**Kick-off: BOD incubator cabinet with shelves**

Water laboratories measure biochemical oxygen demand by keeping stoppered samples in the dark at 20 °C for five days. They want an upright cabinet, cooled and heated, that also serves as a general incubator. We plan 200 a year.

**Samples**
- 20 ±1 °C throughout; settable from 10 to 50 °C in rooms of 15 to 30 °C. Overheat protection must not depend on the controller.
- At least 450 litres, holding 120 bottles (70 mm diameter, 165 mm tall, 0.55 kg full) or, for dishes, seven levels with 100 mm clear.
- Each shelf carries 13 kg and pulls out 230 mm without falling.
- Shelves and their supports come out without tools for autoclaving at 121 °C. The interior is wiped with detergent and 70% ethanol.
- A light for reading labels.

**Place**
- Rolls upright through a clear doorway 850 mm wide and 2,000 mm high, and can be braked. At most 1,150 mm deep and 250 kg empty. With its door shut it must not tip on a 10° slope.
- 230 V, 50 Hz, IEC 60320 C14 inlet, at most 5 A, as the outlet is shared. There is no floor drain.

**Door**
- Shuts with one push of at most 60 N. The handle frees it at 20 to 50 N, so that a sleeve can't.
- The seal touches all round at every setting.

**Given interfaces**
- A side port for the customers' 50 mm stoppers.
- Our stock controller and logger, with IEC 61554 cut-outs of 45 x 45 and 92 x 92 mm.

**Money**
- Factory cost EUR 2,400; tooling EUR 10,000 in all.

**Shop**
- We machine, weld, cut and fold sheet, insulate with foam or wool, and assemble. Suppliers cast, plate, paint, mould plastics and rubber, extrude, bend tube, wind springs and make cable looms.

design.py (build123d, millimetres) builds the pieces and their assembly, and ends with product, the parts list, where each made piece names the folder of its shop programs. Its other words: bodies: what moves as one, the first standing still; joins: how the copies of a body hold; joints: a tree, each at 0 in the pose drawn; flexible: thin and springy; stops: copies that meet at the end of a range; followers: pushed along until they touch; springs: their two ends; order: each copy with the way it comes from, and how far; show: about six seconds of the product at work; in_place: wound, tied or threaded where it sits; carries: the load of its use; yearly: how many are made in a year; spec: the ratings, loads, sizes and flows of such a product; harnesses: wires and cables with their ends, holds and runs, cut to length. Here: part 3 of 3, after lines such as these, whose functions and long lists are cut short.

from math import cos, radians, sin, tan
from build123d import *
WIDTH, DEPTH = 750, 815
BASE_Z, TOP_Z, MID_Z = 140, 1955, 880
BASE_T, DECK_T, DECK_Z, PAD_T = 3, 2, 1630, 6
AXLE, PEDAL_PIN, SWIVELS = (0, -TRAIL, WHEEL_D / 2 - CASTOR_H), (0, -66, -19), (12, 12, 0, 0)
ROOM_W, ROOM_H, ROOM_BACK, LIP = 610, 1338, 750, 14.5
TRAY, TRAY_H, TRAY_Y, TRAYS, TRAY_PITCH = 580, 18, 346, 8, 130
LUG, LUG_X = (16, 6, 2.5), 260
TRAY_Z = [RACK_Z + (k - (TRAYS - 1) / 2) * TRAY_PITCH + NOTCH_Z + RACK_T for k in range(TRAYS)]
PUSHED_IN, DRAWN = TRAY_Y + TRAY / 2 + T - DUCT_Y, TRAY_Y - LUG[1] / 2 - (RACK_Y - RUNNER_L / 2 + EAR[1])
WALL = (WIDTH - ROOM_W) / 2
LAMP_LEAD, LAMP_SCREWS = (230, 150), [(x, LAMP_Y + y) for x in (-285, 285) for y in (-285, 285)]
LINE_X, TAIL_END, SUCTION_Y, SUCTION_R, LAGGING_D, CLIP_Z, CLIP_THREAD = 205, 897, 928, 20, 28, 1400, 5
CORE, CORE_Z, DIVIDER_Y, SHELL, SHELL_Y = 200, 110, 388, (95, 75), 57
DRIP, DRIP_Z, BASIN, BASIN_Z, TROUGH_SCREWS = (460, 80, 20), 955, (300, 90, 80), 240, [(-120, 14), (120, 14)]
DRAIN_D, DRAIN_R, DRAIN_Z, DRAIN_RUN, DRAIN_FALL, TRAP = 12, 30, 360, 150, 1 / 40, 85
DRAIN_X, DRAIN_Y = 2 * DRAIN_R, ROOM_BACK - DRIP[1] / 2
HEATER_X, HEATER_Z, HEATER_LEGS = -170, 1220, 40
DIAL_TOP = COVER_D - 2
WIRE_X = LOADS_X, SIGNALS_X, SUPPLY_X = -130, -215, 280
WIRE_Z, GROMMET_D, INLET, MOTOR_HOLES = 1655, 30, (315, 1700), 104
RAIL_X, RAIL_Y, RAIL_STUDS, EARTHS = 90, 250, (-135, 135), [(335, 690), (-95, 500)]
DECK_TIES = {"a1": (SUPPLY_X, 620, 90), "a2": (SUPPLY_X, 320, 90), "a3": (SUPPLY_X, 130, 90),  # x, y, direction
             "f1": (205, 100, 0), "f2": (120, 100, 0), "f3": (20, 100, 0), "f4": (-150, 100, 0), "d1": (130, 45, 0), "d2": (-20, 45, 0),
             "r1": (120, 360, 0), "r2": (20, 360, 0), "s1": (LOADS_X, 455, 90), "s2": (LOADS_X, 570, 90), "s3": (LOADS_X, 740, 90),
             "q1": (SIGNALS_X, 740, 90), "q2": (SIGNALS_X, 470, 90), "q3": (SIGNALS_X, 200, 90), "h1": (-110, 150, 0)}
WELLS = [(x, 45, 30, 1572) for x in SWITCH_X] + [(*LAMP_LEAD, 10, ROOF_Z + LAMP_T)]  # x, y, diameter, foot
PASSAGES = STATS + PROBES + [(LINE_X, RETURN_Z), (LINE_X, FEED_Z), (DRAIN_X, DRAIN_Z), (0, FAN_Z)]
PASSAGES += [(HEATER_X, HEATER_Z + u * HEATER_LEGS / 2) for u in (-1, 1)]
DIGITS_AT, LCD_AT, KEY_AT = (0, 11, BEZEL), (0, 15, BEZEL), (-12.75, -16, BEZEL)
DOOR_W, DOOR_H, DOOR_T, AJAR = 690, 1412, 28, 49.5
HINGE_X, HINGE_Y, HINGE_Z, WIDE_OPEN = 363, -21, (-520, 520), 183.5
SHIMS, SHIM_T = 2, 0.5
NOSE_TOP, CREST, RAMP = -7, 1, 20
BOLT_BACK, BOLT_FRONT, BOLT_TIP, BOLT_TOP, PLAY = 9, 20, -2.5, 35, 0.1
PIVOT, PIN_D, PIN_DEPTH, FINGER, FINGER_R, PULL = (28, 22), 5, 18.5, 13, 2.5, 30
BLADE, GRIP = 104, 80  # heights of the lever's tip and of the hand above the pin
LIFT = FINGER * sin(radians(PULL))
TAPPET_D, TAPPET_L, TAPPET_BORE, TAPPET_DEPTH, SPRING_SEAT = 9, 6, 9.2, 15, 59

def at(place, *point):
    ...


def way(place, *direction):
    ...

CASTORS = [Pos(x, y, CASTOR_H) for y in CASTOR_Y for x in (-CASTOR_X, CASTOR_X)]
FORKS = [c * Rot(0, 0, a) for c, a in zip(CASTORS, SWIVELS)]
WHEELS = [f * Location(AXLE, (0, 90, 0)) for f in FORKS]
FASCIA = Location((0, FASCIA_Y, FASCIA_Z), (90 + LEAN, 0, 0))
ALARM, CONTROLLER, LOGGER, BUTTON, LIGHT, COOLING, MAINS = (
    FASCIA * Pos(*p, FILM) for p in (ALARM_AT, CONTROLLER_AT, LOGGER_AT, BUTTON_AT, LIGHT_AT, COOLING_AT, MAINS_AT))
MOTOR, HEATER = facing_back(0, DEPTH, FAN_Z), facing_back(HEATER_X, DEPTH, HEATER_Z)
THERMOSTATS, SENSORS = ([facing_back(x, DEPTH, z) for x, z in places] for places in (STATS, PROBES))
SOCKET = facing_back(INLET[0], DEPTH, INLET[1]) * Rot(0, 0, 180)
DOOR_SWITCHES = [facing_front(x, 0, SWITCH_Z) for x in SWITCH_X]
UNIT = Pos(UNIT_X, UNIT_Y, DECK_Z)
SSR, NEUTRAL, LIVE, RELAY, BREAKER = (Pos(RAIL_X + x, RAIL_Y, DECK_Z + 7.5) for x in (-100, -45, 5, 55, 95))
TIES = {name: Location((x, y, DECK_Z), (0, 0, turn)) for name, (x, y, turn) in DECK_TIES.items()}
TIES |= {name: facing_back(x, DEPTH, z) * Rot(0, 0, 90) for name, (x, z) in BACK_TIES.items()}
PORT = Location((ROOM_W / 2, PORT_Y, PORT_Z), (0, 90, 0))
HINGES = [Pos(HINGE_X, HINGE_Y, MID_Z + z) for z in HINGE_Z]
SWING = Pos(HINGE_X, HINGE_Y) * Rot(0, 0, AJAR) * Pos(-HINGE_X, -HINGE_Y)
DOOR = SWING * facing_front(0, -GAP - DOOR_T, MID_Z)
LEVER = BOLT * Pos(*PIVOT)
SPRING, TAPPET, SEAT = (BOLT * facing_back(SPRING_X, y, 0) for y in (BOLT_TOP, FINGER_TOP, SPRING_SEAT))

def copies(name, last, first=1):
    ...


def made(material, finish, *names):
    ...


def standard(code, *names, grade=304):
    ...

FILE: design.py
def unit(sold_as, *parts):
    """The parts of one bought unit: name, material, finish, grams, and further words."""
    return {name: {"bought": sold_as, "material": material, "finish": finish, "grams": grams, **dict(*more)}
            for name, material, finish, grams, *more in parts}


def thread(male, d, pitch, *spans):
    return {"threads": [{"male": male, "d": d, "pitch": pitch, "from": a, "to": b} for a, b in spans]}


def rivet_nuts(d, pitch, grams, *names):
    words = {"set": True, **thread(False, d, pitch, ([0, 0, -3.5], [0, 0, 1 - 3 * d]))}
    return unit(f"blind rivet nut M{d}, closed end, reduced head, sheet 0.5-2, stainless A2",
                *[(name, "stainless steel 304", "stainless steel", grams, words) for name in names])


def castor(end, sold_as):
    return unit(sold_as, (f"{end} castor plate", "zinc steel", "black paint", 290), (f"{end} castor fork", "zinc steel", "black paint", 330),
                (f"{end} castor axle", "zinc steel", "zinc steel", 35), (f"{end} castor hub", "PA6", "grey plastic", 90),
                (f"{end} castor tyre", "rubber PU", "#2c2d30 plastic", 110))


def joined(how, first, *others):
    return [[other, first, how] for other in others]


def joint(name, kind, on, place, axis, span=None, **more):
    return {"name": name, "type": kind, "on": on, "moves": name, "at": at(place), "axis": way(place, *axis), **({"range": span} if span else {}), **more}


def put(direction, travel, *names):
    return {"put": list(names), "from": direction, "travel": travel}


def carry(names, *path):
    return {"put": names, "path": list(path)}


def group(name, first, *steps):
    return {"group": name, "steps": [{"put": [first]}, *steps]}


def act(name, moved, span, grip, point, by, curve, source="worked"):
    return {"act": name, "joint": moved, "from": span[0], "to": span[1], "grip": grip, "at": point, "hold": "Base plate-1",
            "by": by, "curve": curve, "source": source}


def terminals(on, by, place, point, out, pitch=6, row=(1, 0, 0)):
    return {"on": on, "by": by, "at": at(place, *point), "out": way(place, *out), "row": way(place, *row), "pitch": pitch}


def rail_terminals(on, place, side):
    return terminals(on, "ferrule", place, (0, side * 42.5, 15), (0, side, 0))


def earth(k, out):
    return {"on": f"Earth stud-{k}", "by": "ring M4", "at": [*EARTHS[k - 1], DECK_Z], "out": out, "row": ABOVE}


def harness(name, ends, runs, wires):
    """Wires are net, from, to, amps; the net gives size and colour."""
    sizes = {"L": "0.75 mm2 brown", "N": "0.75 mm2 blue", "PE": "0.75 mm2 green-yellow"}
    holds = {tie: {"tie": f"Tie mount-{k}", "at": at(place, 0, 0, 12), "along": way(place, *RIGHT)}
             for k, (tie, place) in enumerate(TIES.items(), 1) if any(tie in run for run in runs)}
    return {"name": name, "after": f"Tie mount-{len(TIES)}", "ends": ends, "holds": holds, "runs": [{"via": run, "cover": "ties"} if len(run) > 2 else run for run in runs],
            "wires": [[net, a, b, sizes.get(net.split()[0], "AWG24 white") + " silicone" * ("heater" in a + b), amps] for net, a, b, amps in wires]}


RIGHT, LEFT, BACK, FRONT, ABOVE, BELOW = [1, 0, 0], [-1, 0, 0], [0, 1, 0], [0, -1, 0], [0, 0, 1], [0, 0, -1]
OUT_OF_DOOR = [0, -ROOM_BACK, 0]
DOOR_INSIDE, HINGE_SIDE, LATCH_SIDE = (way(SWING, *d) for d in (BACK, RIGHT, LEFT))
BRAKED_CASTOR = "swivel castor with brake, 100 x 34 PU, plate 100 x 85, 150 kg, pedal 120 N"
CORNERS = [(end, k) for end in ("Front", "Rear") for k in (1, 2)]
LINER = ["Liner left-1", "Liner right-1", "Liner floor-1", "Liner roof-1"]
BREAKERS = copies("Long breaker strip", 2) + copies("Short breaker strip", 2)
RETAINERS = copies("Long retainer", 2) + copies("Short retainer", 2)
GASKETS = copies("Long gasket", 2) + copies("Short gasket", 2)
SKINS = ["Left panel-1", "Right panel-1", "Back panel-1"]
DOOR_FRAME = ["Right jamb-1", "Left jamb-1", "Head rail-1", "Sill-1"]
EVAPORATOR = ["Fin pack-1", *copies("Hairpin", 2), "Return bend-1", *copies("Coil bracket", 2), "Coil cover-1"]
SLEEVES = copies("Wall sleeve", len(PASSAGES))
STEMS = ["High thermostat-1", "Low thermostat-1", *copies("Probe", 2)]
SEALANT = [*copies("Stem seal", 4), *copies("Tube seal", 2), "Drain seal-1"]
BACK_STUDS = [*copies("Back stud", 12), *copies("Cover stud", 6), *copies("Pan stud", 2), "Clip stud-1"]
WALL_NUTS = {"Liner right-1": copies("Liner nut", 3) + copies("Rack nut", 6), "Liner left-1": copies("Liner nut", 6, 4) + copies("Rack nut", 12, 7),
             "Liner back-1": copies("Liner nut", 14, 7), "Liner roof-1": copies("Liner nut", 20, 15)}
LOCKED = [("Castor bolt", copies("Castor bar", 2), 8), ("Jamb screw", copies("Jamb backing", 2), 2), ("Leaf screw", copies("Leaf backing", 2), 2),
          ("Strike screw", ["Strike backing-1"], 2), ("Latch screw", ["Latch backing-1"], 2), ("Set screw", ["Blower wheel-1"], 1)]
USUAL = "guessed: usual for such bought units"
SHUT, LOADING = -AJAR, 110 - AJAR

product = {
    "name": "BOD incubator",
    "yearly": 200,
    "pieces": {
        **made("stainless steel 304", "brushed stainless steel", "Base plate", "Castor bar", "Left panel", "Right panel", "Left jamb", "Right jamb",
               "Jamb backing", "Strike backing", "Leaf backing", "Latch backing", "Lid ledge", "Sill", "Head rail", "Deck", "Air divider",
               "Back panel", "Fascia", "Lid", "Rear cover", "Door pan", "Latch plate", "Strike shim", "Condensate pan", "Condensate pan end"),
        **made("stainless steel 304", "stainless steel", "Liner left", "Liner right", "Liner floor", "Liner roof", "Liner back", "Upright",
               "Runner", "Tray", "Duct post", "Duct header", "Baffle", "Drip tray", "Drain tube", "Door skin",
               "Latch bolt", "Coil shroud", "Drip tray end", "Wall sleeve", "Inlet ring"),
        **made("stainless spring steel 301", "stainless steel", "Latch spring", "Lever spring"),
        **made("phosphor bronze", "bronze", "Latch tappet"),
        **made("foam", "#d9d2b8 plastic", "Cabinet foam", "Door foam"),  # rigid polyurethane of 32 kg/m3, which carries the liner
        **made("PVC", "black plastic", "Long breaker strip", "Short breaker strip"),
        **made("PVC", "light grey plastic", "Long retainer", "Short retainer"),
        **made("foam", "light grey rubber", "Long gasket", "Short gasket"),  # soft closed-cell silicone sponge, 20 N a metre at 4.5 mm of squeeze
        **made("polyester film", "#c4c8cc plastic", "Overlay"),
        **made("PVC", "black plastic", "Port sleeve"),
        **made("copper", "copper", "Coil tail", "Capillary", "Suction line", "Reducer"),
        **made("aluminium 6061-T6", "aluminium", "Latch case", "Latch lever"),
        **made("brass C360", "nickel", "Strike"),
        # what clinches into stainless sheet is of a hardened grade
        **standard("CLINCH M4", "Lid nut", grade=420),
        **standard("STUD M4x8", "Cover stud", grade=420),
        **standard("STUD M4x10", "Back stud", "Pan stud", "Rail stud", "Earth stud", grade=420),
        **standard("STUD M5x15", "Clip stud", grade=420),
        **standard("STUD M6x15", "Unit stud", grade=420),
        **rivet_nuts(4, 0.7, 1.9, "Liner nut", "Baffle nut"),
        **rivet_nuts(6, 1, 5.8, "Rack nut"),
        **unit("knurled thumb screw M6 x 12, low, head 24 x 5", ("Rack screw", "stainless steel 304", "stainless steel", 19.3, thread(True, 6, 1, ([0, 0, 0], [0, 0, -12])))),
        **standard("DIN466 M4", "Pan nut"),
        **standard("ISO10511 M4", "Back nut", "Cover nut", "Rail nut"),
        **unit("serrated flange nut M4, class 8, zinc plated", ("Earth nut", "steel, class 8", "zinc steel", 1.5, thread(False, 4, 0.7, ([0, 0, 0], [0, 0, 4.6])))),
        **standard("ISO7040 M6", "Unit nut"),
        **standard("ISO4035 M14x1.5", "Gland nut"),
        **standard("ISO7380 M4x8", "Lid screw"),
        **standard("ISO7380 M4x10", "Strike screw", "Baffle screw", "Duct screw"),
        **standard("ISO7380 M4x16", "Lamp screw"),
        **standard("ISO7380 M4x25", "Latch screw"),
        **standard("ISO7380 M5x12", "Leaf screw"),
        **standard("ISO7380 M5x20", "Jamb screw"),
        **standard("ISO4017 M8x10", "Castor bolt"),
        **standard("ISO4026 M5x8", "Set screw"),
        **standard("ISO2338 5x20", "Lever pin"),
        **castor("Front", BRAKED_CASTOR),
        **unit(BRAKED_CASTOR, ("Front castor pedal", "zinc steel", "black paint", 60)),
        **castor("Rear", "swivel castor, 100 x 34 PU, plate 100 x 85, 150 kg"),
        **unit("edge-mount cold cabinet hinge 130 x 16, 40 kg a pair", ("Hinge base", "zinc", "chrome", 190), ("Hinge leaf", "zinc", "chrome", 80)),
        **unit("hollow silicone stopper 50", ("Bung", "silicone", "black rubber", 50)),
        **unit("rubber grommet for a 30 mm hole, 30 x 24, 1 mm panel", ("Grommet", "rubber", "black rubber", 4)),
        **unit("mineral wool slab, 100 kg/m3, to 650 C", ("Gland packing", "mineral wool", "#b9a874 plastic", 85)),
        **unit("rubber grommet for a 35 mm hole, 35 x 28, 1 mm panel, slit", ("Suction grommet", "rubber", "black rubber", 5)),
        **unit("rubber grommet for a 4 mm hole, 4 x 2.5, 1 mm panel, slit", ("Capillary grommet", "rubber", "black rubber", 0.1)),
        **unit("neutral-cure silicone sealant, a bead round an 8 mm tube", ("Tube seal", "silicone", "light grey rubber", 1.4)),
        **unit("neutral-cure silicone sealant, a bead round a 6 mm stem", ("Stem seal", "silicone", "light grey rubber", 1.7)),
        **unit("neutral-cure silicone sealant, a bead round a 12 mm tube", ("Drain seal", "silicone", "light grey rubber", 0.7)),
        **unit("slit foam pipe insulation 10 x 9", ("Suction lagging", "foam", "black rubber", 45)),
        **unit("self-adhesive EPDM foam tape 9 x 1.5", ("Lid seal", "foam", "black rubber", 1.5)),
        **unit("self-adhesive foam strip 8 x 12, squeezed to 9", ("Condenser seal", "foam", "black rubber", 4)),
        **unit("rigid polyurethane foam block 80 x 80 x 67", ("Liner block", "foam", "#d9d2b8 plastic", 17)),
        **unit("hole plug 30 mm, flat head 34, 1 mm panel", ("Pour plug", "PA6", "black plastic", 2.6)),
        **unit("hole plug 13 mm, flat head 17, 1 mm panel", ("Door plug", "PA6", "light grey plastic", 0.6)),
        **unit("aluminium pipe clip 28 mm on a stand-off M5 x 100", ("Line clip", "aluminium", "aluminium", 47, thread(False, CLIP_THREAD, 0.8, ([0, 0, 0], [0, 0, 16])))),
        **unit("cable tie 3.6 x 140, nylon, 180 N", ("Cable tie", "PA6", "white plastic", 0.4, {"flexible": True})),
        **unit("refrigeration condensing unit R134a, 230 V 140 W, with fan, drier, start relay and overload protector",
               ("Condenser", "zinc steel", "zinc steel", 4150), ("Compressor", "mild steel S235", "black paint", 6800), ("Unit pipes", "copper", "copper", 280)),
        **unit("finned evaporator for R134a, 280 W, 3/8 in copper tube, cased in stainless",
               ("Fin pack", "aluminium 1050-H14", "aluminium", 385), ("Hairpin", "copper", "copper", 130), ("Return bend", "copper", "copper", 12),
               ("Coil bracket", "stainless steel 304", "stainless steel", 90), ("Coil cover", "stainless steel 304", "stainless steel", 290)),
        **unit("enclosed fan motor 230 V 60 W, 930 rpm, long shaft 10 mm, with capacitor",
               ("Fan motor", "steel shells with copper", "dark grey paint", 2400), ("Fan shaft", "stainless steel 304", "stainless steel", 100)),
        **unit("plastic shaft sealing bush, bore 10", ("Shaft bush", "PA6", "dark grey plastic", 1)),
        **unit("backward-inclined blower wheel 225 x 70, bore 10", ("Blower wheel", "aluminium", "aluminium", 320, thread(False, 5, 0.8, ([5, 0, -12], [11, 0, -12])))),

        **unit("finned tubular heating element 230 V 500 W, moving air, cold ends 110, M14",
               ("Heater", "stainless steel 304", "stainless steel", 480, thread(True, 14, 1.5, *[([0, y, 0], [0, y, 12]) for y in (-20, 20)]))),
        **unit("temperature probe Pt100, 6 x 250, flange, three leads", ("Probe", "stainless steel 304", "stainless steel", 80)),
        **unit("stem safety thermostat 0-70 C, 16 A, over-temperature cut-out, dial 40 N mm",
               ("High thermostat", "stainless steel 304", "grey plastic", 160), ("High dial", "PA6", "red plastic", 15)),
        **unit("stem frost thermostat -10 to 30 C, 16 A, opens when cold, closes 6 K warmer, dial 40 N mm",
               ("Low thermostat", "stainless steel 304", "grey plastic", 160), ("Low dial", "PA6", "blue plastic", 15)),
        **unit("flat LED panel lamp 603 x 603, 230 V 18 W, IP65, for air to 60 C", ("Lamp", "PC", "white, lit", 2600)),
        **unit("panel alarm lamp with buzzer 40 x 25, 12 V", ("Alarm", "ABS V0", "black plastic", 25), ("Alarm lens", "PC", "#8c2a2c plastic", 1)),
        **unit("panel temperature controller 48 x 48, heat and cool, 230 V 5 W, 12 V output for SSR, relay output 3 A, keys 2.5 N",
               ("Controller", "ABS V0", "#2e3033 plastic", 120), ("Controller display", "acrylic", "dark red, lit", 1), ("Set key", "ABS V0", "dark grey plastic", 0.2)),
        **unit("panel data logger 96 x 96, 230 V 5 W, LCD, 12 V alarm output", ("Logger", "ABS V0", "black plastic", 300),
               ("Logger display", "glass", "#2a4a12 plastic", 3), ("Logger keypad", "PET", "#a9abad plastic", 2)),
        **unit("push button 22 mm, momentary, flush, 1 NO, 5 N", ("Button body", "PA6", "black plastic", 30, thread(True, 22, 1.5, ([0, 0, -1], [0, 0, -40]))),
               ("Button cap", "PC", "#10d838 plastic", 2.5)),
        **unit("panel nut M22 x 1.5", ("Button nut", "PA6", "grey plastic", 3, thread(False, 22, 1.5, ([0, 0, 0], [0, 0, 5])))),
        **unit("rocker switch 31 x 14, 1-pole, 16 A, 5 N", ("Switch", "PA6", "black plastic", 7), ("Rocker", "PA6", "black plastic", 2)),
        **unit("rocker switch 31 x 25, 2-pole, 16 A, 6 N", ("Mains switch", "PA6", "black plastic", 11), ("Mains rocker", "PA6", "black plastic", 4)),
        **unit("plunger door switch, snap-in, 250 V 1 A, opens when pressed, sheathed lead, 2 N", ("Door switch", "PA6", "light grey plastic", 6), ("Door plunger", "PA6", "light grey plastic", 0.5)),
        **unit("snap-in mains inlet IEC C14 with 6.3 A slow fuse", ("Inlet", "PA6", "black plastic", 17)),
        **unit("DIN rail 35 x 7.5 x 300", ("DIN rail", "zinc steel", "zinc steel", 100)),
        **unit("circuit breaker 1-pole C6 230 V", ("Circuit breaker", "PA6-GF30 V0", "light grey plastic", 70)),
        **unit("solid state relay 25 A on a rail heat sink, control 3 to 32 V DC", ("Solid state relay", "PBT-GF30 V0", "black plastic", 260)),
        **unit("rail timer relay, 230 V, control input, on-delay 3 min, 1 NO 16 A", ("Compressor relay", "PA6-GF30 V0", "light grey plastic", 55)),
        **unit("self-adhesive cable tie mount 25 x 25", ("Tie mount", "PA6", "white plastic", 1.6)),
        **unit("rail distribution terminal block, 10 ways, 24 A", ("Terminal block", "PA6-GF30 V0", "light grey plastic", 35)),
    },
    "bodies": {
        "cabinet": ["Base plate-1"],
        "door": ["Door pan-1", "Door foam-1", "Door skin-1", *RETAINERS, *GASKETS, *copies("Hinge leaf", 2), *copies("Leaf backing", 2),
                 *copies("Leaf screw", 4), "Latch backing-1", *copies("Latch screw", 2), "Latch plate-1", "Latch case-1",
                 "Lever pin-1", "Latch spring-1", "Lever spring-1", "Door plug-1"],
        "lever": ["Latch lever-1"], "bolt": ["Latch bolt-1"], "tappet": ["Latch tappet-1"], "door plunger": ["Door plunger-1"], "lamp plunger": ["Door plunger-2"], "bung": ["Bung-1"],
        "fan": ["Fan shaft-1", "Blower wheel-1", "Set screw-1"],
        "light": ["Rocker-1"], "cooling": ["Rocker-2"], "mains": ["Mains rocker-1"], "acknowledge": ["Button cap-1"],
        "set key": ["Set key-1"], "high limit": ["High dial-1"], "low limit": ["Low dial-1"],
        **{f"tray {k}": [f"Tray-{k}"] for k in range(1, TRAYS + 1)},
        **{f"{end} swivel {k}": [f"{end} castor fork-{k}", f"{end} castor axle-{k}"] for end, k in CORNERS},
        **{f"{end} wheel {k}": [f"{end} castor hub-{k}", f"{end} castor tyre-{k}"] for end, k in CORNERS},
        **{f"brake {k}": [f"Front castor pedal-{k}"] for k in (1, 2)},
    },
    "joins": [
        # the shell's laps are spot- or stitch-welded, the liner is TIG-welded and polished; seams under the gasket are filled and ground flush
        *joined("weld", "Base plate-1", *copies("Castor bar", 2), *SKINS, "Left jamb-1", "Right jamb-1", "Sill-1"),
        *joined("weld", "Left panel-1", "Left jamb-1", "Lid ledge-1", "Deck-1", "Air divider-1", "Back panel-1", "Fascia-1"),
        *joined("weld", "Right panel-1", "Right jamb-1", "Lid ledge-2", "Deck-1", "Air divider-1", "Back panel-1", "Fascia-1"),
        *joined("weld", "Left jamb-1", "Sill-1", "Head rail-1"),
        *joined("weld", "Right jamb-1", "Sill-1", "Head rail-1"),
        *joined("weld", "Deck-1", "Head rail-1", "Air divider-1", "Back panel-1"),
        *joined("weld", "Liner back-1", *LINER, *SLEEVES),
        *joined("weld", "Back panel-1", *SLEEVES),
        *joined("weld", "Liner right-1", *LINER[2:]),
        *joined("weld", "Liner left-1", *LINER[2:]),
        *joined("weld", "Condensate pan-1", *copies("Condensate pan end", 2)), ["Inlet ring-1", "Baffle-1", "weld"],
        *joined("weld", "Drip tray-1", "Drain tube-1", *copies("Drip tray end", 2)),
        *[[f"Runner-{side * TRAYS + k + 1}", f"Upright-{2 * side + u}", "rests"] for side in (0, 1) for u in (1, 2) for k in range(TRAYS)],
        # self-clinching nuts and studs: the sheet flows into their knurl and undercut
        *joined("press", "Lid ledge-1", *copies("Lid nut", 3)),
        *joined("press", "Lid ledge-2", *copies("Lid nut", 6, 4)),
        *joined("press", "Back panel-1", *BACK_STUDS),
        *joined("press", "Deck-1", *copies("Unit stud", 4), *copies("Rail stud", 2), *copies("Earth stud", 2)),
        # rivet nuts fold up behind the sheet
        *joined("crimp", "Duct post-2", *copies("Baffle nut", 4)),
        *joined("crimp", "Duct post-1", *copies("Baffle nut", 8, 5)),
        *[[nut, wall, "crimp"] for wall, nuts in WALL_NUTS.items() for nut in nuts],
        # the foam bonds to all that it rises against; sealant holds strips, bars, sleeve and bush
        *joined("glue", "Cabinet foam-1", *LINER, *DOOR_FRAME, *BREAKERS, *SKINS, "Liner back-1", "Base plate-1", "Deck-1"),
        *joined("glue", "Liner floor-1", *copies("Liner block", 4)),
        *joined("glue", "Door foam-1", "Door pan-1", "Door skin-1", *RETAINERS),
        *joined("glue", "Door skin-1", *RETAINERS),
        *joined("glue", "Door pan-1", *copies("Leaf backing", 2), "Latch backing-1"),
        *joined("glue", "Right jamb-1", *copies("Jamb backing", 2)), ["Strike backing-1", "Left jamb-1", "glue"],
        *[[strip, wall, "glue"] for strip, wall in zip(BREAKERS, ("Liner right-1", "Liner left-1", "Liner roof-1", "Liner floor-1"))],
        *[[strip, frame, "glue"] for strip, frame in zip(BREAKERS, DOOR_FRAME)],
        ["Port sleeve-1", "Liner right-1", "glue"], ["Shaft bush-1", "Wall sleeve-8", "glue"],
        # silicone seals the gasket's mitres, and the tubes, stems and lead that pass through the insulation
        *[[long, short, "glue"] for long in GASKETS[:2] for short in GASKETS[2:]],
        *joined("glue", "Back panel-1", *STEMS), ["Lamp-1", "Liner roof-1", "glue"],
        *[[seal, other, "glue"] for seal, *others in zip(SEALANT, SLEEVES, [*STEMS, *copies("Coil tail", 2), "Drain tube-1"]) for other in others],
        # locking compound on the threads that are shaken
        *[[screw, seat, "glue"] for name, seats, each in LOCKED for k, seat in enumerate(seats) for screw in copies(name, each * (k + 1), each * k + 1)],
        ["Overlay-1", "Fascia-1", "glue"], ["Lid seal-1", "Lid-1", "glue"], ["Condenser seal-1", "Air divider-1", "glue"],
        ["Suction lagging-1", "Suction line-1", "glue"], ["Line clip-1", "Suction lagging-1", "clamp"],
        ["Cable tie-1", "Capillary-1", "tie"],  # captive in the eye of its tie mount
        # lenses, displays and keypad come fitted in their units
        ["Alarm lens-1", "Alarm-1", "glue"], ["Controller display-1", "Controller-1", "glue"],
        *joined("glue", "Logger-1", "Logger display-1", "Logger keypad-1"),
        *[[f"Tie mount-{k}", "Deck-1" if name in DECK_TIES else "Back panel-1", "glue"] for k, name in enumerate(TIES, 1)],
        # the evaporator comes with its casing welded, and its hairpins expanded into fins and brackets
        *joined("weld", "Coil cover-1", *copies("Coil bracket", 2)),
        *[[tube, plate, "press"] for tube in copies("Hairpin", 2) for plate in ("Fin pack-1", *copies("Coil bracket", 2))],
        # the refrigerant circuit is brazed by torch, with wet rags on the tails, then evacuated and charged with R134a
        *joined("solder", "Hairpin-1", "Return bend-1", "Coil tail-1"),
        *joined("solder", "Hairpin-2", "Return bend-1", "Coil tail-2"),
        *joined("solder", "Reducer-1", "Coil tail-2", "Capillary-1"),
        *joined("solder", "Unit pipes-1", "Capillary-1", "Suction line-1"),
        *joined("solder", "Suction line-1", "Coil tail-1", "Capillary-1"),
        *[[gasket, retainer, "snap"] for gasket, retainer in zip(GASKETS, RETAINERS)],
        # controller and logger are held by their own ratchet clamps behind the panel
        *joined("snap", "Fascia-1", "Alarm-1", "Controller-1", "Logger-1", "Switch-1", "Switch-2", "Mains switch-1"),
        *joined("snap", "DIN rail-1", "Circuit breaker-1", "Solid state relay-1", "Compressor relay-1", *copies("Terminal block", 2)),
        *joined("snap", "Back panel-1", "Inlet-1", *copies("Grommet", 2), "Suction grommet-1", "Capillary grommet-1", *copies("Pour plug", 2)),
        ["Door plug-1", "Door pan-1", "snap"],
        *joined("snap", "Air divider-1", *copies("Grommet", 5, 3)), *joined("snap", "Head rail-1", *copies("Door switch", 2)),
    ],
    "joints": [
        # shut, the door is held by the bolt behind the strike's tooth; open, it swings freely
        joint("door", "hinge", "cabinet", HINGES[0], ABOVE, [SHUT, WIDE_OPEN - AJAR], after={"lever": PULL}, holds_by="hand"),
        joint("lever", "hinge", "door", LEVER, BELOW, [0, PULL]),
        joint("bolt", "slide", "door", SPRING, ABOVE, [0, LIFT]),
        joint("tappet", "slide", "bolt", TAPPET, ABOVE, [BOLT_TIP - CREST - 0.5, 0]),
        *[joint(name, "slide", "cabinet", place, BELOW, [0, 5]) for name, place in zip(("door plunger", "lamp plunger"), DOOR_SWITCHES)],
        joint("fan", "hinge", "cabinet", MOTOR, ABOVE),
        joint("bung", "slide", "cabinet", PORT * Pos(0, 0, WALL), ABOVE, [0, 25], loose=True, holds_by=["Bung-1", "Port sleeve-1"]),
        *[joint(name, "hinge", "cabinet", place, RIGHT, [0, 25]) for name, place in (("light", LIGHT), ("cooling", COOLING), ("mains", MAINS))],
        joint("acknowledge", "slide", "cabinet", BUTTON, BELOW, [0, 3]),
        joint("set key", "slide", "cabinet", CONTROLLER * Pos(KEY_AT), BELOW, [0, 0.5]),
        *[joint(name, "hinge", "cabinet", place, BELOW, [0, 270]) for name, place in zip(("high limit", "low limit"), THERMOSTATS)],
        *[joint(f"tray {k}", "slide", "cabinet", Pos(0, TRAY_Y, z), FRONT, [PUSHED_IN, DRAWN], after={"door": LOADING}, lifts_off=True)
          for k, z in enumerate(TRAY_Z, 1)],
        *[joint(f"{end} swivel {k}", "hinge", "cabinet", place, ABOVE) for (end, k), place in zip(CORNERS, CASTORS)],
        *[joint(f"{end} wheel {k}", "hinge", f"{end} swivel {k}", place, ABOVE) for (end, k), place in zip(CORNERS, WHEELS)],
        *[joint(f"brake {k}", "hinge", f"Front swivel {k}", FORKS[k - 1] * Pos(PEDAL_PIN), RIGHT, [0, 20]) for k in (1, 2)],
    ],
    "stops": [
        {"joint": "door", "at": SHUT, "between": ["Long gasket-2", "Left jamb-1"]},
        {"joint": "door", "at": WIDE_OPEN - AJAR, "between": ["Hinge leaf-1", "Hinge base-1"]},
        {"joint": "lever", "at": 0, "between": ["Latch lever-1", "Latch case-1"]},
        {"joint": "lever", "at": PULL, "between": ["Latch lever-1", "Latch bolt-1"]},
        {"joint": "bolt", "at": LIFT, "between": ["Latch bolt-1", "Latch case-1"]},
        *[{"joint": f"tray {k}", "at": end, "between": [f"Tray-{k}", stop]}
          for k in range(1, TRAYS + 1) for end, stop in ((PUSHED_IN, "Baffle-1"), (DRAWN, f"Runner-{k}"))],
    ],
    "followers": [
        {"joint": "bolt", "between": ["Latch bolt-1", "Latch lever-1", "Strike-1"], "toward": -1},
        {"joint": "tappet", "between": ["Latch tappet-1", "Latch lever-1"], "toward": -1},
        {"joint": "door plunger", "between": ["Door plunger-1", "Short retainer-1"], "toward": -1},
        {"joint": "lamp plunger", "between": ["Door plunger-2", "Short retainer-1"], "toward": -1},
    ],
    "springs": [{"copy": "Latch spring-1", "from": ["bolt", at(SPRING)], "to": ["door", at(SEAT)]},
                {"copy": "Lever spring-1", "from": ["tappet", at(TAPPET, 0, 0, TAPPET_L)], "to": ["door", at(SEAT)]}],
    "order": [
        group("left side", "Left panel-1", put(FRONT, 30, "Left jamb-1"), put(BACK, 30, "Strike backing-1")),
        group("right side", "Right panel-1", put(FRONT, 30, "Right jamb-1"), put(BACK, 30, *copies("Jamb backing", 2))),
        group("left ledge", "Lid ledge-1", put(BELOW, 30, *copies("Lid nut", 3))),
        group("right ledge", "Lid ledge-2", put(BELOW, 30, *copies("Lid nut", 6, 4))),
        group("deck", "Deck-1", put(BELOW, 20, *copies("Unit stud", 4), *copies("Rail stud", 2), *copies("Earth stud", 2)), put(ABOVE, 30, "Air divider-1")),
        group("back", "Back panel-1", put(FRONT, 20, *BACK_STUDS)),
        *[group(name, wall, put(side, 25, *WALL_NUTS[wall]))
          for name, wall, side in (("right wall", "Liner right-1", LEFT), ("left wall", "Liner left-1", RIGHT), ("roof", "Liner roof-1", BELOW))],
        group("liner", "Liner back-1", put(BACK, 20, *SLEEVES), put(FRONT, 20, *WALL_NUTS["Liner back-1"]),
              put(RIGHT, 80, "@right wall"), put(LEFT, 80, "@left wall"), put(BELOW, 30, "Liner floor-1"), put(ABOVE, 30, "@roof"),
              *[put(side, 30, strip) for side, strip in zip((RIGHT, LEFT, ABOVE, BELOW), BREAKERS)],
              put(BELOW, 30, *copies("Liner block", 4)), put(BACK, 80, "Gland packing-1")),
        {"put": ["Base plate-1"]}, put(BELOW, 20, *copies("Castor bar", 2)),
        put(FRONT, DEPTH, "@left side"), put(FRONT, DEPTH, "@right side"), put(FRONT, 40, "Sill-1", "Head rail-1"),
        put(ABOVE, 340, "@deck"), put(ABOVE, 30, "@left ledge"), put(ABOVE, 30, "@right ledge"), put(FRONT, 30, "Fascia-1"),
        put(BACK, DEPTH, "@liner"), put(BACK, 50, "@back"), put(LEFT, 130, "Port sleeve-1"),
        {"put": ["Cabinet foam-1"], "in_place": "poured"},  # its mould is the cabinet itself, in a jig
        put(BACK, 20, *copies("Pour plug", 2)),
        *[put(BELOW, 30, *[f"{end} castor {part}-{k}" for part in ["plate", "fork", "axle", "hub", "tyre"] + ["pedal"] * (end == "Front")]) for end, k in CORNERS],
        *[{"put": [f"Castor bolt-{k + 1}" for k in range(16) if k % 4 in pair], "path": [[0, 0, -14], [aside, 0, 0], [0, 0, -130]]}
          for pair, aside in (((0, 1), -25), ((2, 3), 25))],
        {"group": "coil", "steps": [{"put": EVAPORATOR}, put(RIGHT, 20, *copies("Coil tail", 2)), put(BACK, 20, "Reducer-1")]},
        group("drain", "Drip tray-1", put(BELOW, 20, "Drain tube-1"), put(ABOVE, 50, *copies("Drip tray end", 2))),
        carry(["@drain"], [0, -DRAIN_RUN, DRAIN_FALL * DRAIN_RUN], [0, -800, 0]),
        put(FRONT, 980, "@coil"), put(FRONT, 900, "Coil shroud-1"), put(FRONT, 15, *copies("Duct screw", 14, 7)),
        group("right post", "Duct post-1", put(FRONT, 20, *copies("Baffle nut", 8, 5))),
        group("left post", "Duct post-2", put(FRONT, 20, *copies("Baffle nut", 4))),
        carry(["@right post"], [0, -40, 0], [-10, 0, 0], [0, -720, 0]), carry(copies("Duct screw", 3), [-80, 0, 0], OUT_OF_DOOR),
        put(FRONT, 760, "@left post"), carry(copies("Duct screw", 6, 4), [80, 0, 0], OUT_OF_DOOR),
        put(FRONT, 760, "Duct header-1"), carry(copies("Duct screw", 16, 15), [0, 0, -60], OUT_OF_DOOR),
        put(FRONT, 900, "Heater-1"), put(BACK, 40, *copies("Gland nut", 2)),
        put(BACK, 130, "Fan motor-1", "Fan shaft-1"), put(BACK, 270, *copies("Probe", 2)),
        put(BACK, 170, "High thermostat-1", "High dial-1"), put(BACK, 170, "Low thermostat-1", "Low dial-1"), put(BACK, 15, *copies("Back nut", 12)),
        put(FRONT, 800, "Shaft bush-1"), put(FRONT, 800, "Blower wheel-1"), put(RIGHT, 12, "Set screw-1"),
        carry(["Lamp-1"], [0, 0, -92], OUT_OF_DOOR), put(BELOW, 25, *copies("Lamp screw", len(LAMP_SCREWS))),
        carry(["Condenser seal-1"], [0, 5, 0], [0, 0, 340]),
        put(ABOVE, 340, "Condenser-1", "Compressor-1", "Unit pipes-1"), put(ABOVE, 340, *copies("Unit nut", 3)),
        {"put": ["Unit nut-4"], "path": [[0, 0, 20], [40, 0, 0], [0, 0, 320]]},
        put(BACK, 20, "Line clip-1"), put(BACK, 70, "Capillary-1"), put(BACK, 70, "Suction line-1"),
        *[{"put": [name], "in_place": "opened"} for name in ("Suction lagging-1", "Suction grommet-1", "Capillary grommet-1")],
        {"put": SEALANT, "in_place": "poured"},  # gunned into the sleeves from the chamber, after brazing
        group("baffle", "Baffle-1", put(BACK, 30, "Inlet ring-1")),
        put(FRONT, 740, "@baffle"), put(FRONT, 12, *copies("Baffle screw", 8)),
        carry(copies("Upright", 2), [-60, 0, 0], [0, -640, 0]), carry(copies("Rack screw", 6), [-65, 0, 0], OUT_OF_DOOR),
        carry(copies("Upright", 4, 3), [60, 0, 0], [0, -640, 0]), carry(copies("Rack screw", 12, 7), [65, 0, 0], OUT_OF_DOOR),
        carry(copies("Runner", TRAYS), [0, 0, 4], [-60, 0, 0], [0, -720, 0]),
        carry(copies("Runner", 2 * TRAYS, TRAYS + 1), [0, 0, 4], [60, 0, 0], [0, -720, 0]),
        group("condensate pan", "Condensate pan-1", put(ABOVE, 110, *copies("Condensate pan end", 2))),
        put(BACK, 60, "@condensate pan"), put(BACK, 15, *copies("Pan nut", 2)),
        put(ABOVE, 340, "DIN rail-1"), put(ABOVE, 15, *copies("Rail nut", 2)),
        put(ABOVE, 340, "Circuit breaker-1", "Solid state relay-1", "Compressor relay-1", *copies("Terminal block", 2)),
        put(BACK, 40, "Inlet-1", *copies("Grommet", 5)), put(FRONT, 50, *copies("Door switch", 2), *copies("Door plunger", 2)),
        *[put(way(FASCIA, *ABOVE), 100, *parts) for parts in (
            ["Overlay-1"], ["Alarm-1", "Alarm lens-1"], ["Controller-1", "Controller display-1", "Set key-1"],
            ["Logger-1", "Logger display-1", "Logger keypad-1"], ["Button body-1", "Button cap-1"],
            ["Switch-1", "Rocker-1"], ["Switch-2", "Rocker-2"], ["Mains switch-1", "Mains rocker-1"])],
        {"put": ["Button nut-1"], "path": [way(FASCIA, 0, 0, -120), [0, 0, 220]]},
        put(ABOVE, 340, *copies("Tie mount", len(DECK_TIES))), put(BACK, 140, *copies("Tie mount", len(TIES) - 1, len(DECK_TIES) + 1)),
        put(BELOW, 40, f"Tie mount-{len(TIES)}"), {"put": ["Cable tie-1"], "in_place": "tied"},
        put(ABOVE, 340, *copies("Earth nut", 2)),
        put(BACK, 140, "Rear cover-1"), put(BACK, 15, *copies("Cover nut", 6)),
        group("lid", "Lid-1", put(BELOW, 20, "Lid seal-1")), put(ABOVE, 30, "@lid"), put(ABOVE, 15, *copies("Lid screw", 6)),
        carry(copies("Tray", TRAYS), [0, 10 - DRAWN, 0], [0, 0, LUG[2] + 1], [0, -460, 0]), put(RIGHT, 30, "Bung-1"),
        *[put(FRONT, 40, f"Hinge base-{k}", f"Hinge leaf-{k}") for k in (1, 2)], put(FRONT, 30, *copies("Jamb screw", 4)),
        group("inner skin", "Door skin-1", *[put(DOOR_INSIDE, 20, strip) for strip in RETAINERS]),
        group("bolt", "Latch bolt-1", *[put(ABOVE, 30, part) for part in ("Latch tappet-1", "Lever spring-1", "Latch spring-1")]),
        group("latch", "Latch case-1", *[put(HINGE_SIDE, 30, part) for part in ("Lever pin-1", "@bolt", "Latch lever-1", "Latch plate-1")]),
        group("door", "Door pan-1", put(LATCH_SIDE, 10, *copies("Leaf backing", 2)), put(HINGE_SIDE, 10, "Latch backing-1"),
              put(DOOR_INSIDE, 20, "@inner skin"), {"put": ["Door foam-1"], "in_place": "poured"}, put(BELOW, 15, "Door plug-1"),
              put(LATCH_SIDE, 20, "@latch"), put(LATCH_SIDE, 30, *copies("Latch screw", 2))),
        put(LATCH_SIDE, 60, "@door"), {"put": copies("Leaf screw", 4), "path": [way(SWING, 13, 0, 0), [40, 0, 0]]},
        *[put(DOOR_INSIDE, 15, strip) for strip in GASKETS],
        *[put(FRONT, 20, part) for part in (*copies("Strike shim", SHIMS), "Strike-1")], put(FRONT, 40, *copies("Strike screw", 2)),
    ],
    # The heater is earthed through its glands, the liner through the welded wall sleeves, lid and rear cover through
    # six fasteners each on bare metal. The detachable C13 cord is left off
    # Cooling rocker and the controller's relay output lie in series to the timer relay's input; the frost thermostat feeds its supply.
    # The controller holds that output open above 35 C, and for 10 minutes in 6 hours to thaw the coil. Each restart waits 3 minutes.
    "harnesses": [
        harness("Supply", {
            "inlet": terminals("Inlet-1", "spade 6.3", SOCKET, (0, 5, -24), BELOW, 14),
            "mains": terminals("Mains switch-1", "spade 6.3", MAINS, (0, 7, -22), BELOW, 11),
        }, [["inlet", 190, "a1", 315, [SUPPLY_X, DIVIDER_Y, WIRE_Z], "a2", 200, "a3", 235, "mains"]], [
            ("L in", "inlet.1", "mains.1", 3.6), ("N in", "inlet.2", "mains.2", 3.6)]),
        harness("Earth", {
            "inlet": terminals("Inlet-1", "spade 6.3", SOCKET, (0, -8, -24), BELOW), "earth": earth(1, BACK),
        }, [["inlet", 110, "earth"]], [("PE", "inlet.1", "earth.1", 0)]),
        harness("Panel", {
            "mains": terminals("Mains switch-1", "spade 6.3", MAINS, (0, -7, -22), BELOW, 11),
            "cooling": terminals("Switch-2", "spade 6.3", COOLING, (0, 0, -22), BELOW, 12, BACK),
            "light": terminals("Switch-1", "spade 6.3", LIGHT, (0, 0, -22), BELOW, 12, BACK),
            "logger": terminals("Logger-1", "ferrule", LOGGER, (0, -35, -70), BELOW),
            "controller": terminals("Controller-1", "ferrule", CONTROLLER, (0, -15, -84), BELOW),
            "lamp": terminals("Lamp-1", "lead", Pos(*LAMP_LEAD, DECK_Z), (0, 0, 8), ABOVE, 3),
            "contact": terminals("Door switch-2", "lead", DOOR_SWITCHES[1], (0, 0, -32), BELOW, 3),
            "breaker": rail_terminals("Circuit breaker-1", BREAKER, -1), "coil": rail_terminals("Compressor relay-1", RELAY, -1),
            "live": rail_terminals("Terminal block-1", LIVE, -1), "neutral": rail_terminals("Terminal block-2", NEUTRAL, -1),
        }, [["mains", 225, "f1", 90, "f2", 105, "f3", 180, "f4", 240, "controller"], ["lamp", 70, "f1"], ["contact", 150, [*WELLS[1][:2], DECK_Z], "f1"], ["breaker", 125, "f1"], ["cooling", 240, "f2"],
            ["coil", 125, "f2"], ["light", 225, "f2"], ["live", 125, "f2"], ["neutral", 125, "f3"], ["logger", 235, "f3"]], [
            ("L on", "mains.1", "breaker.1", 3.6), ("N", "mains.2", "neutral.1", 3.6),
            ("L", "live.1", "controller.1", 0.03), ("N", "neutral.2", "controller.2", 0.03),
            ("L", "live.2", "logger.1", 0.03), ("N", "neutral.3", "logger.2", 0.03),
            ("L", "live.3", "light.1", 0.09), ("L lamp", "light.2", "contact.1", 0.09), ("L open", "contact.2", "lamp.1", 0.09), ("N", "neutral.4", "lamp.2", 0.09),
            ("L", "live.4", "cooling.1", 0.01), ("L enable", "cooling.2", "controller.3", 0.01),
            ("L coil", "controller.4", "coil.1", 0.01), ("N", "neutral.5", "coil.2", 0.01)]),
        harness("Loads", {
            "breaker": rail_terminals("Circuit breaker-1", BREAKER, 1), "relay": rail_terminals("Compressor relay-1", RELAY, 1),
            "live": rail_terminals("Terminal block-1", LIVE, 1), "neutral": rail_terminals("Terminal block-2", NEUTRAL, 1),
            "ssr": rail_terminals("Solid state relay-1", SSR, 1), "earth": earth(2, BACK),
            "compressor": terminals("Compressor-1", "ferrule", UNIT, (-120, SHELL_Y, 60), LEFT, row=BACK),
            "high": terminals("High thermostat-1", "ferrule", THERMOSTATS[0], (-22, 0, 45), LEFT, row=BACK),
            "low": terminals("Low thermostat-1", "ferrule", THERMOSTATS[1], (-22, 0, 45), LEFT, row=BACK),
            "fan": terminals("Fan motor-1", "ferrule", MOTOR, (-70, 0, 45), LEFT, row=BACK),
            "heater": terminals("Heater-1", "spade 6.3", HEATER, (0, 0, 24), ABOVE, HEATER_LEGS, BACK),
        }, [["breaker", 115, "r1", 135, "r2", 240, [LOADS_X, DIVIDER_Y, WIRE_Z], "s1", 120, "s2", 180, "s3", 165, [LOADS_X, DEPTH, WIRE_Z],
             "b1", 125, "b2", 145, "b3", 135, "heater"],
            ["relay", 80, "r1"], ["live", 80, "r1"], ["neutral", 80, "r2"], ["ssr", 85, "r2"], ["earth", 75, "s2"], ["s2", 140, "compressor"],
            ["b3", 215, "high"], ["b3", 190, "b4", 180, "low"], ["b2", 120, "fan"]], [
            ("L", "breaker.1", "live.1", 3.6),
            ("L", "live.2", "fan.1", 0.45), ("N", "neutral.1", "fan.2", 0.45), ("PE", "earth.1", "fan.3", 0),
            ("L", "live.3", "ssr.1", 2.2), ("L pulsed", "ssr.2", "high.1", 2.2), ("L heat", "high.2", "heater.1", 2.2), ("N", "neutral.2", "heater.2", 2.2),
            ("L", "live.4", "relay.1", 0.8), ("L run", "relay.2", "compressor.1", 0.8),
            ("L", "live.5", "low.1", 0.01), ("L thawed", "low.2", "relay.3", 0.01),
            ("N", "neutral.3", "compressor.2", 0.8), ("PE", "earth.1", "compressor.3", 0)]),
        harness("Probes", {
            **{f"probe{k}": terminals(f"Probe-{k}", "lead", place, (0, 0, 20), ABOVE, 2) for k, place in enumerate(SENSORS, 1)},
            "controller": terminals("Controller-1", "ferrule", CONTROLLER, (0, 15, -84), BELOW),
            "logger": terminals("Logger-1", "ferrule", LOGGER, (-25, 0, -70), BELOW),
        }, [["probe1", 160, "p1", 165, [SIGNALS_X, DEPTH, WIRE_Z], "q1", 280, "q2", 285, [SIGNALS_X, DIVIDER_Y, WIRE_Z],
             "q3", 275, "controller"],
            ["probe2", 170, "p1"], ["q3", 300, "logger"]],
            [(f"RTD{k}{lead}", f"probe{k}.{lead}", f"{to}.{lead}", 0.001) for k, to in ((1, "controller"), (2, "logger")) for lead in (1, 2, 3)]),
        harness("Heat demand", {
            "controller": terminals("Controller-1", "ferrule", CONTROLLER, (0, 0, -84), BELOW), "ssr": rail_terminals("Solid state relay-1", SSR, -1),
        }, [["controller", 305, "h1", 130, "ssr"]], [("SSR+", "controller.1", "ssr.1", 0.02), ("SSR-", "controller.2", "ssr.2", 0.02)]),
        harness("Alarm", {
            "logger": terminals("Logger-1", "ferrule", LOGGER, (-25, 35, -70), BELOW), "alarm": terminals("Alarm-1", "ferrule", ALARM, (0, 0, -40), BELOW),
        }, [["logger", 210, "alarm"]], [("ALARM+", "logger.1", "alarm.1", 0.05), ("ALARM-", "logger.2", "alarm.2", 0.05)]),
        harness("Inputs", {
            "logger": terminals("Logger-1", "ferrule", LOGGER, (25, 0, -70), BELOW),
            "button": terminals("Button body-1", "ferrule", BUTTON, (0, 0, -40), BELOW),
            "door": terminals("Door switch-1", "lead", DOOR_SWITCHES[0], (0, 0, -32), BELOW, 3),
        }, [["door", 135, [*WELLS[0][:2], DECK_Z], "d1", 155, "d2", 225, "logger"], ["button", 185, "d2"]], [
            ("DOOR", "door.1", "logger.1", 0.01), ("COM", "door.2", "logger.2", 0.01),
            ("ACK", "button.1", "logger.3", 0.01), ("COM", "button.2", "logger.4", 0.01)]),
    ],
    "show": [
        {"move": {"mains": 25, "cooling": 25, "light": 25}, "seconds": 0.4}, {"light": True, "seconds": 0.4},
        {"move": {"door": LOADING}, "seconds": 0.9}, {"move": {"tray 5": DRAWN}, "seconds": 0.7}, {"move": {"tray 5": 0}, "seconds": 0.7},
        {"move": {"fan": 1080}, "seconds": 0.7, "steady": True}, {"move": {"door": SHUT}, "seconds": 1.3},
        {"move": {"lever": PULL}, "seconds": 0.4}, {"move": {"door": 0}, "seconds": 0.8}, {"move": {"lever": 0}, "seconds": 0.3},
    ],
    "carries": [{"on": [tray], "newtons": 150} for tray in copies("Tray", TRAYS)],
    "spec": {
        "mates": [],  # bottles, dishes and plates stand free on the trays
        "size": [None, None, TOP_Z], "grams": 212000, "volts": 230, "watts": 730, "range_c": [5, 60], "hot": {"Heater-1": 300},
        "wetted": [*copies("Tray", TRAYS), *LINER, "Liner back-1", "Baffle-1", "Drip tray-1", "Drain tube-1"], "meets": ["water", "ethanol"],
        "flows": [{"of": "water", "bar": 0, "in": [0, DRAIN_Y, DRIP_Z - 5], "out": [DRAIN_X, DEPTH + 40, DRAIN_Z - 2], "bore": 8}],
        "work": [{"drive": "lever", "by": "hand", "out": "bolt", "travel": 6}],
        "acts": [
            act("latch a castor's brake", "brake 1", (0, 20), "Front castor pedal-1", at(FORKS[0] * Pos(PEDAL_PIN), 0, -45, -8.5),
                [["Front castor pedal-1", "Front castor tyre-1"]], [[0, 10], [12, 60], [17, 120], [20, 40]], USUAL),  # N, by foot
            act("switch on", "mains", (0, 25), "Mains rocker-1", at(MAINS, 0, -8, 9.3), ["Mains switch-1"], [[0, 2], [11, 6], [14, 0], [25, -2]], USUAL),
            act("key press", "set key", (0, 0.5), "Set key-1", at(CONTROLLER * Pos(KEY_AT), 0, 0, 1), ["Controller-1"], [[0, 0.5], [0.3, 2.5], [0.5, 1.5]], USUAL),
            act("set the safety thermostat with a driver", "high limit", (0, 90), "High dial-1", at(THERMOSTATS[0], 0, 0, DIAL_TOP - 1),
                ["High thermostat-1"], [[0, 40], [90, 40]], USUAL),
            act("pull the door's latch lever", "lever", (0, PULL), "Latch lever-1", at(LEVER, 9.5, GRIP, 0), ["Latch spring-1", "Lever spring-1"],
                [[0, 19], [15, 31], [16, 28], [PULL, 35]]),  # the bolt rubs on the tooth until it is clear
            act("swing the door wide", "door", (0, LOADING), "Door pan-1", at(DOOR, 15 - DOOR_W / 2, 300, -DOOR_T / 2),
                [["Hinge leaf-1", "Hinge base-1"]], [[0, 3], [5, 2.5], [LOADING, 2.5]]),
            act("drawer", "tray 5", (0, DRAWN), "Tray-5", [0, TRAY_Y - TRAY / 2, TRAY_Z[4] + TRAY_H / 2],
                [["Tray-5", "Runner-5"], ["Tray-5", "Runner-13"], "dry sliding friction under its own weight"], [[0, 10], [5, 8], [DRAWN, 8]]),
            act("pull the port's bung", "bung", (0, 25), "Bung-1", at(PORT, 0, 0, WALL + 6), [["Bung-1", "Port sleeve-1"]], [[0, 38], [10, 33], [17, 2], [25, 0]]),
            act("door", "door", (0, SHUT), "Door pan-1", at(DOOR, 40 - DOOR_W / 2, 0, 0),
                ["Latch spring-1", *map(list, zip(GASKETS, DOOR_FRAME))], [[0, 2.5], [SHUT + 1.2, 2.5], [SHUT + 1, 16], [SHUT + 0.3, 22], [SHUT, 50]]),
            act("acknowledge the alarm", "acknowledge", (0, 3), "Button cap-1", at(BUTTON, 0, 0, 10), ["Button body-1"], [[0, 2], [3, 5]], USUAL),
        ],
    },
}
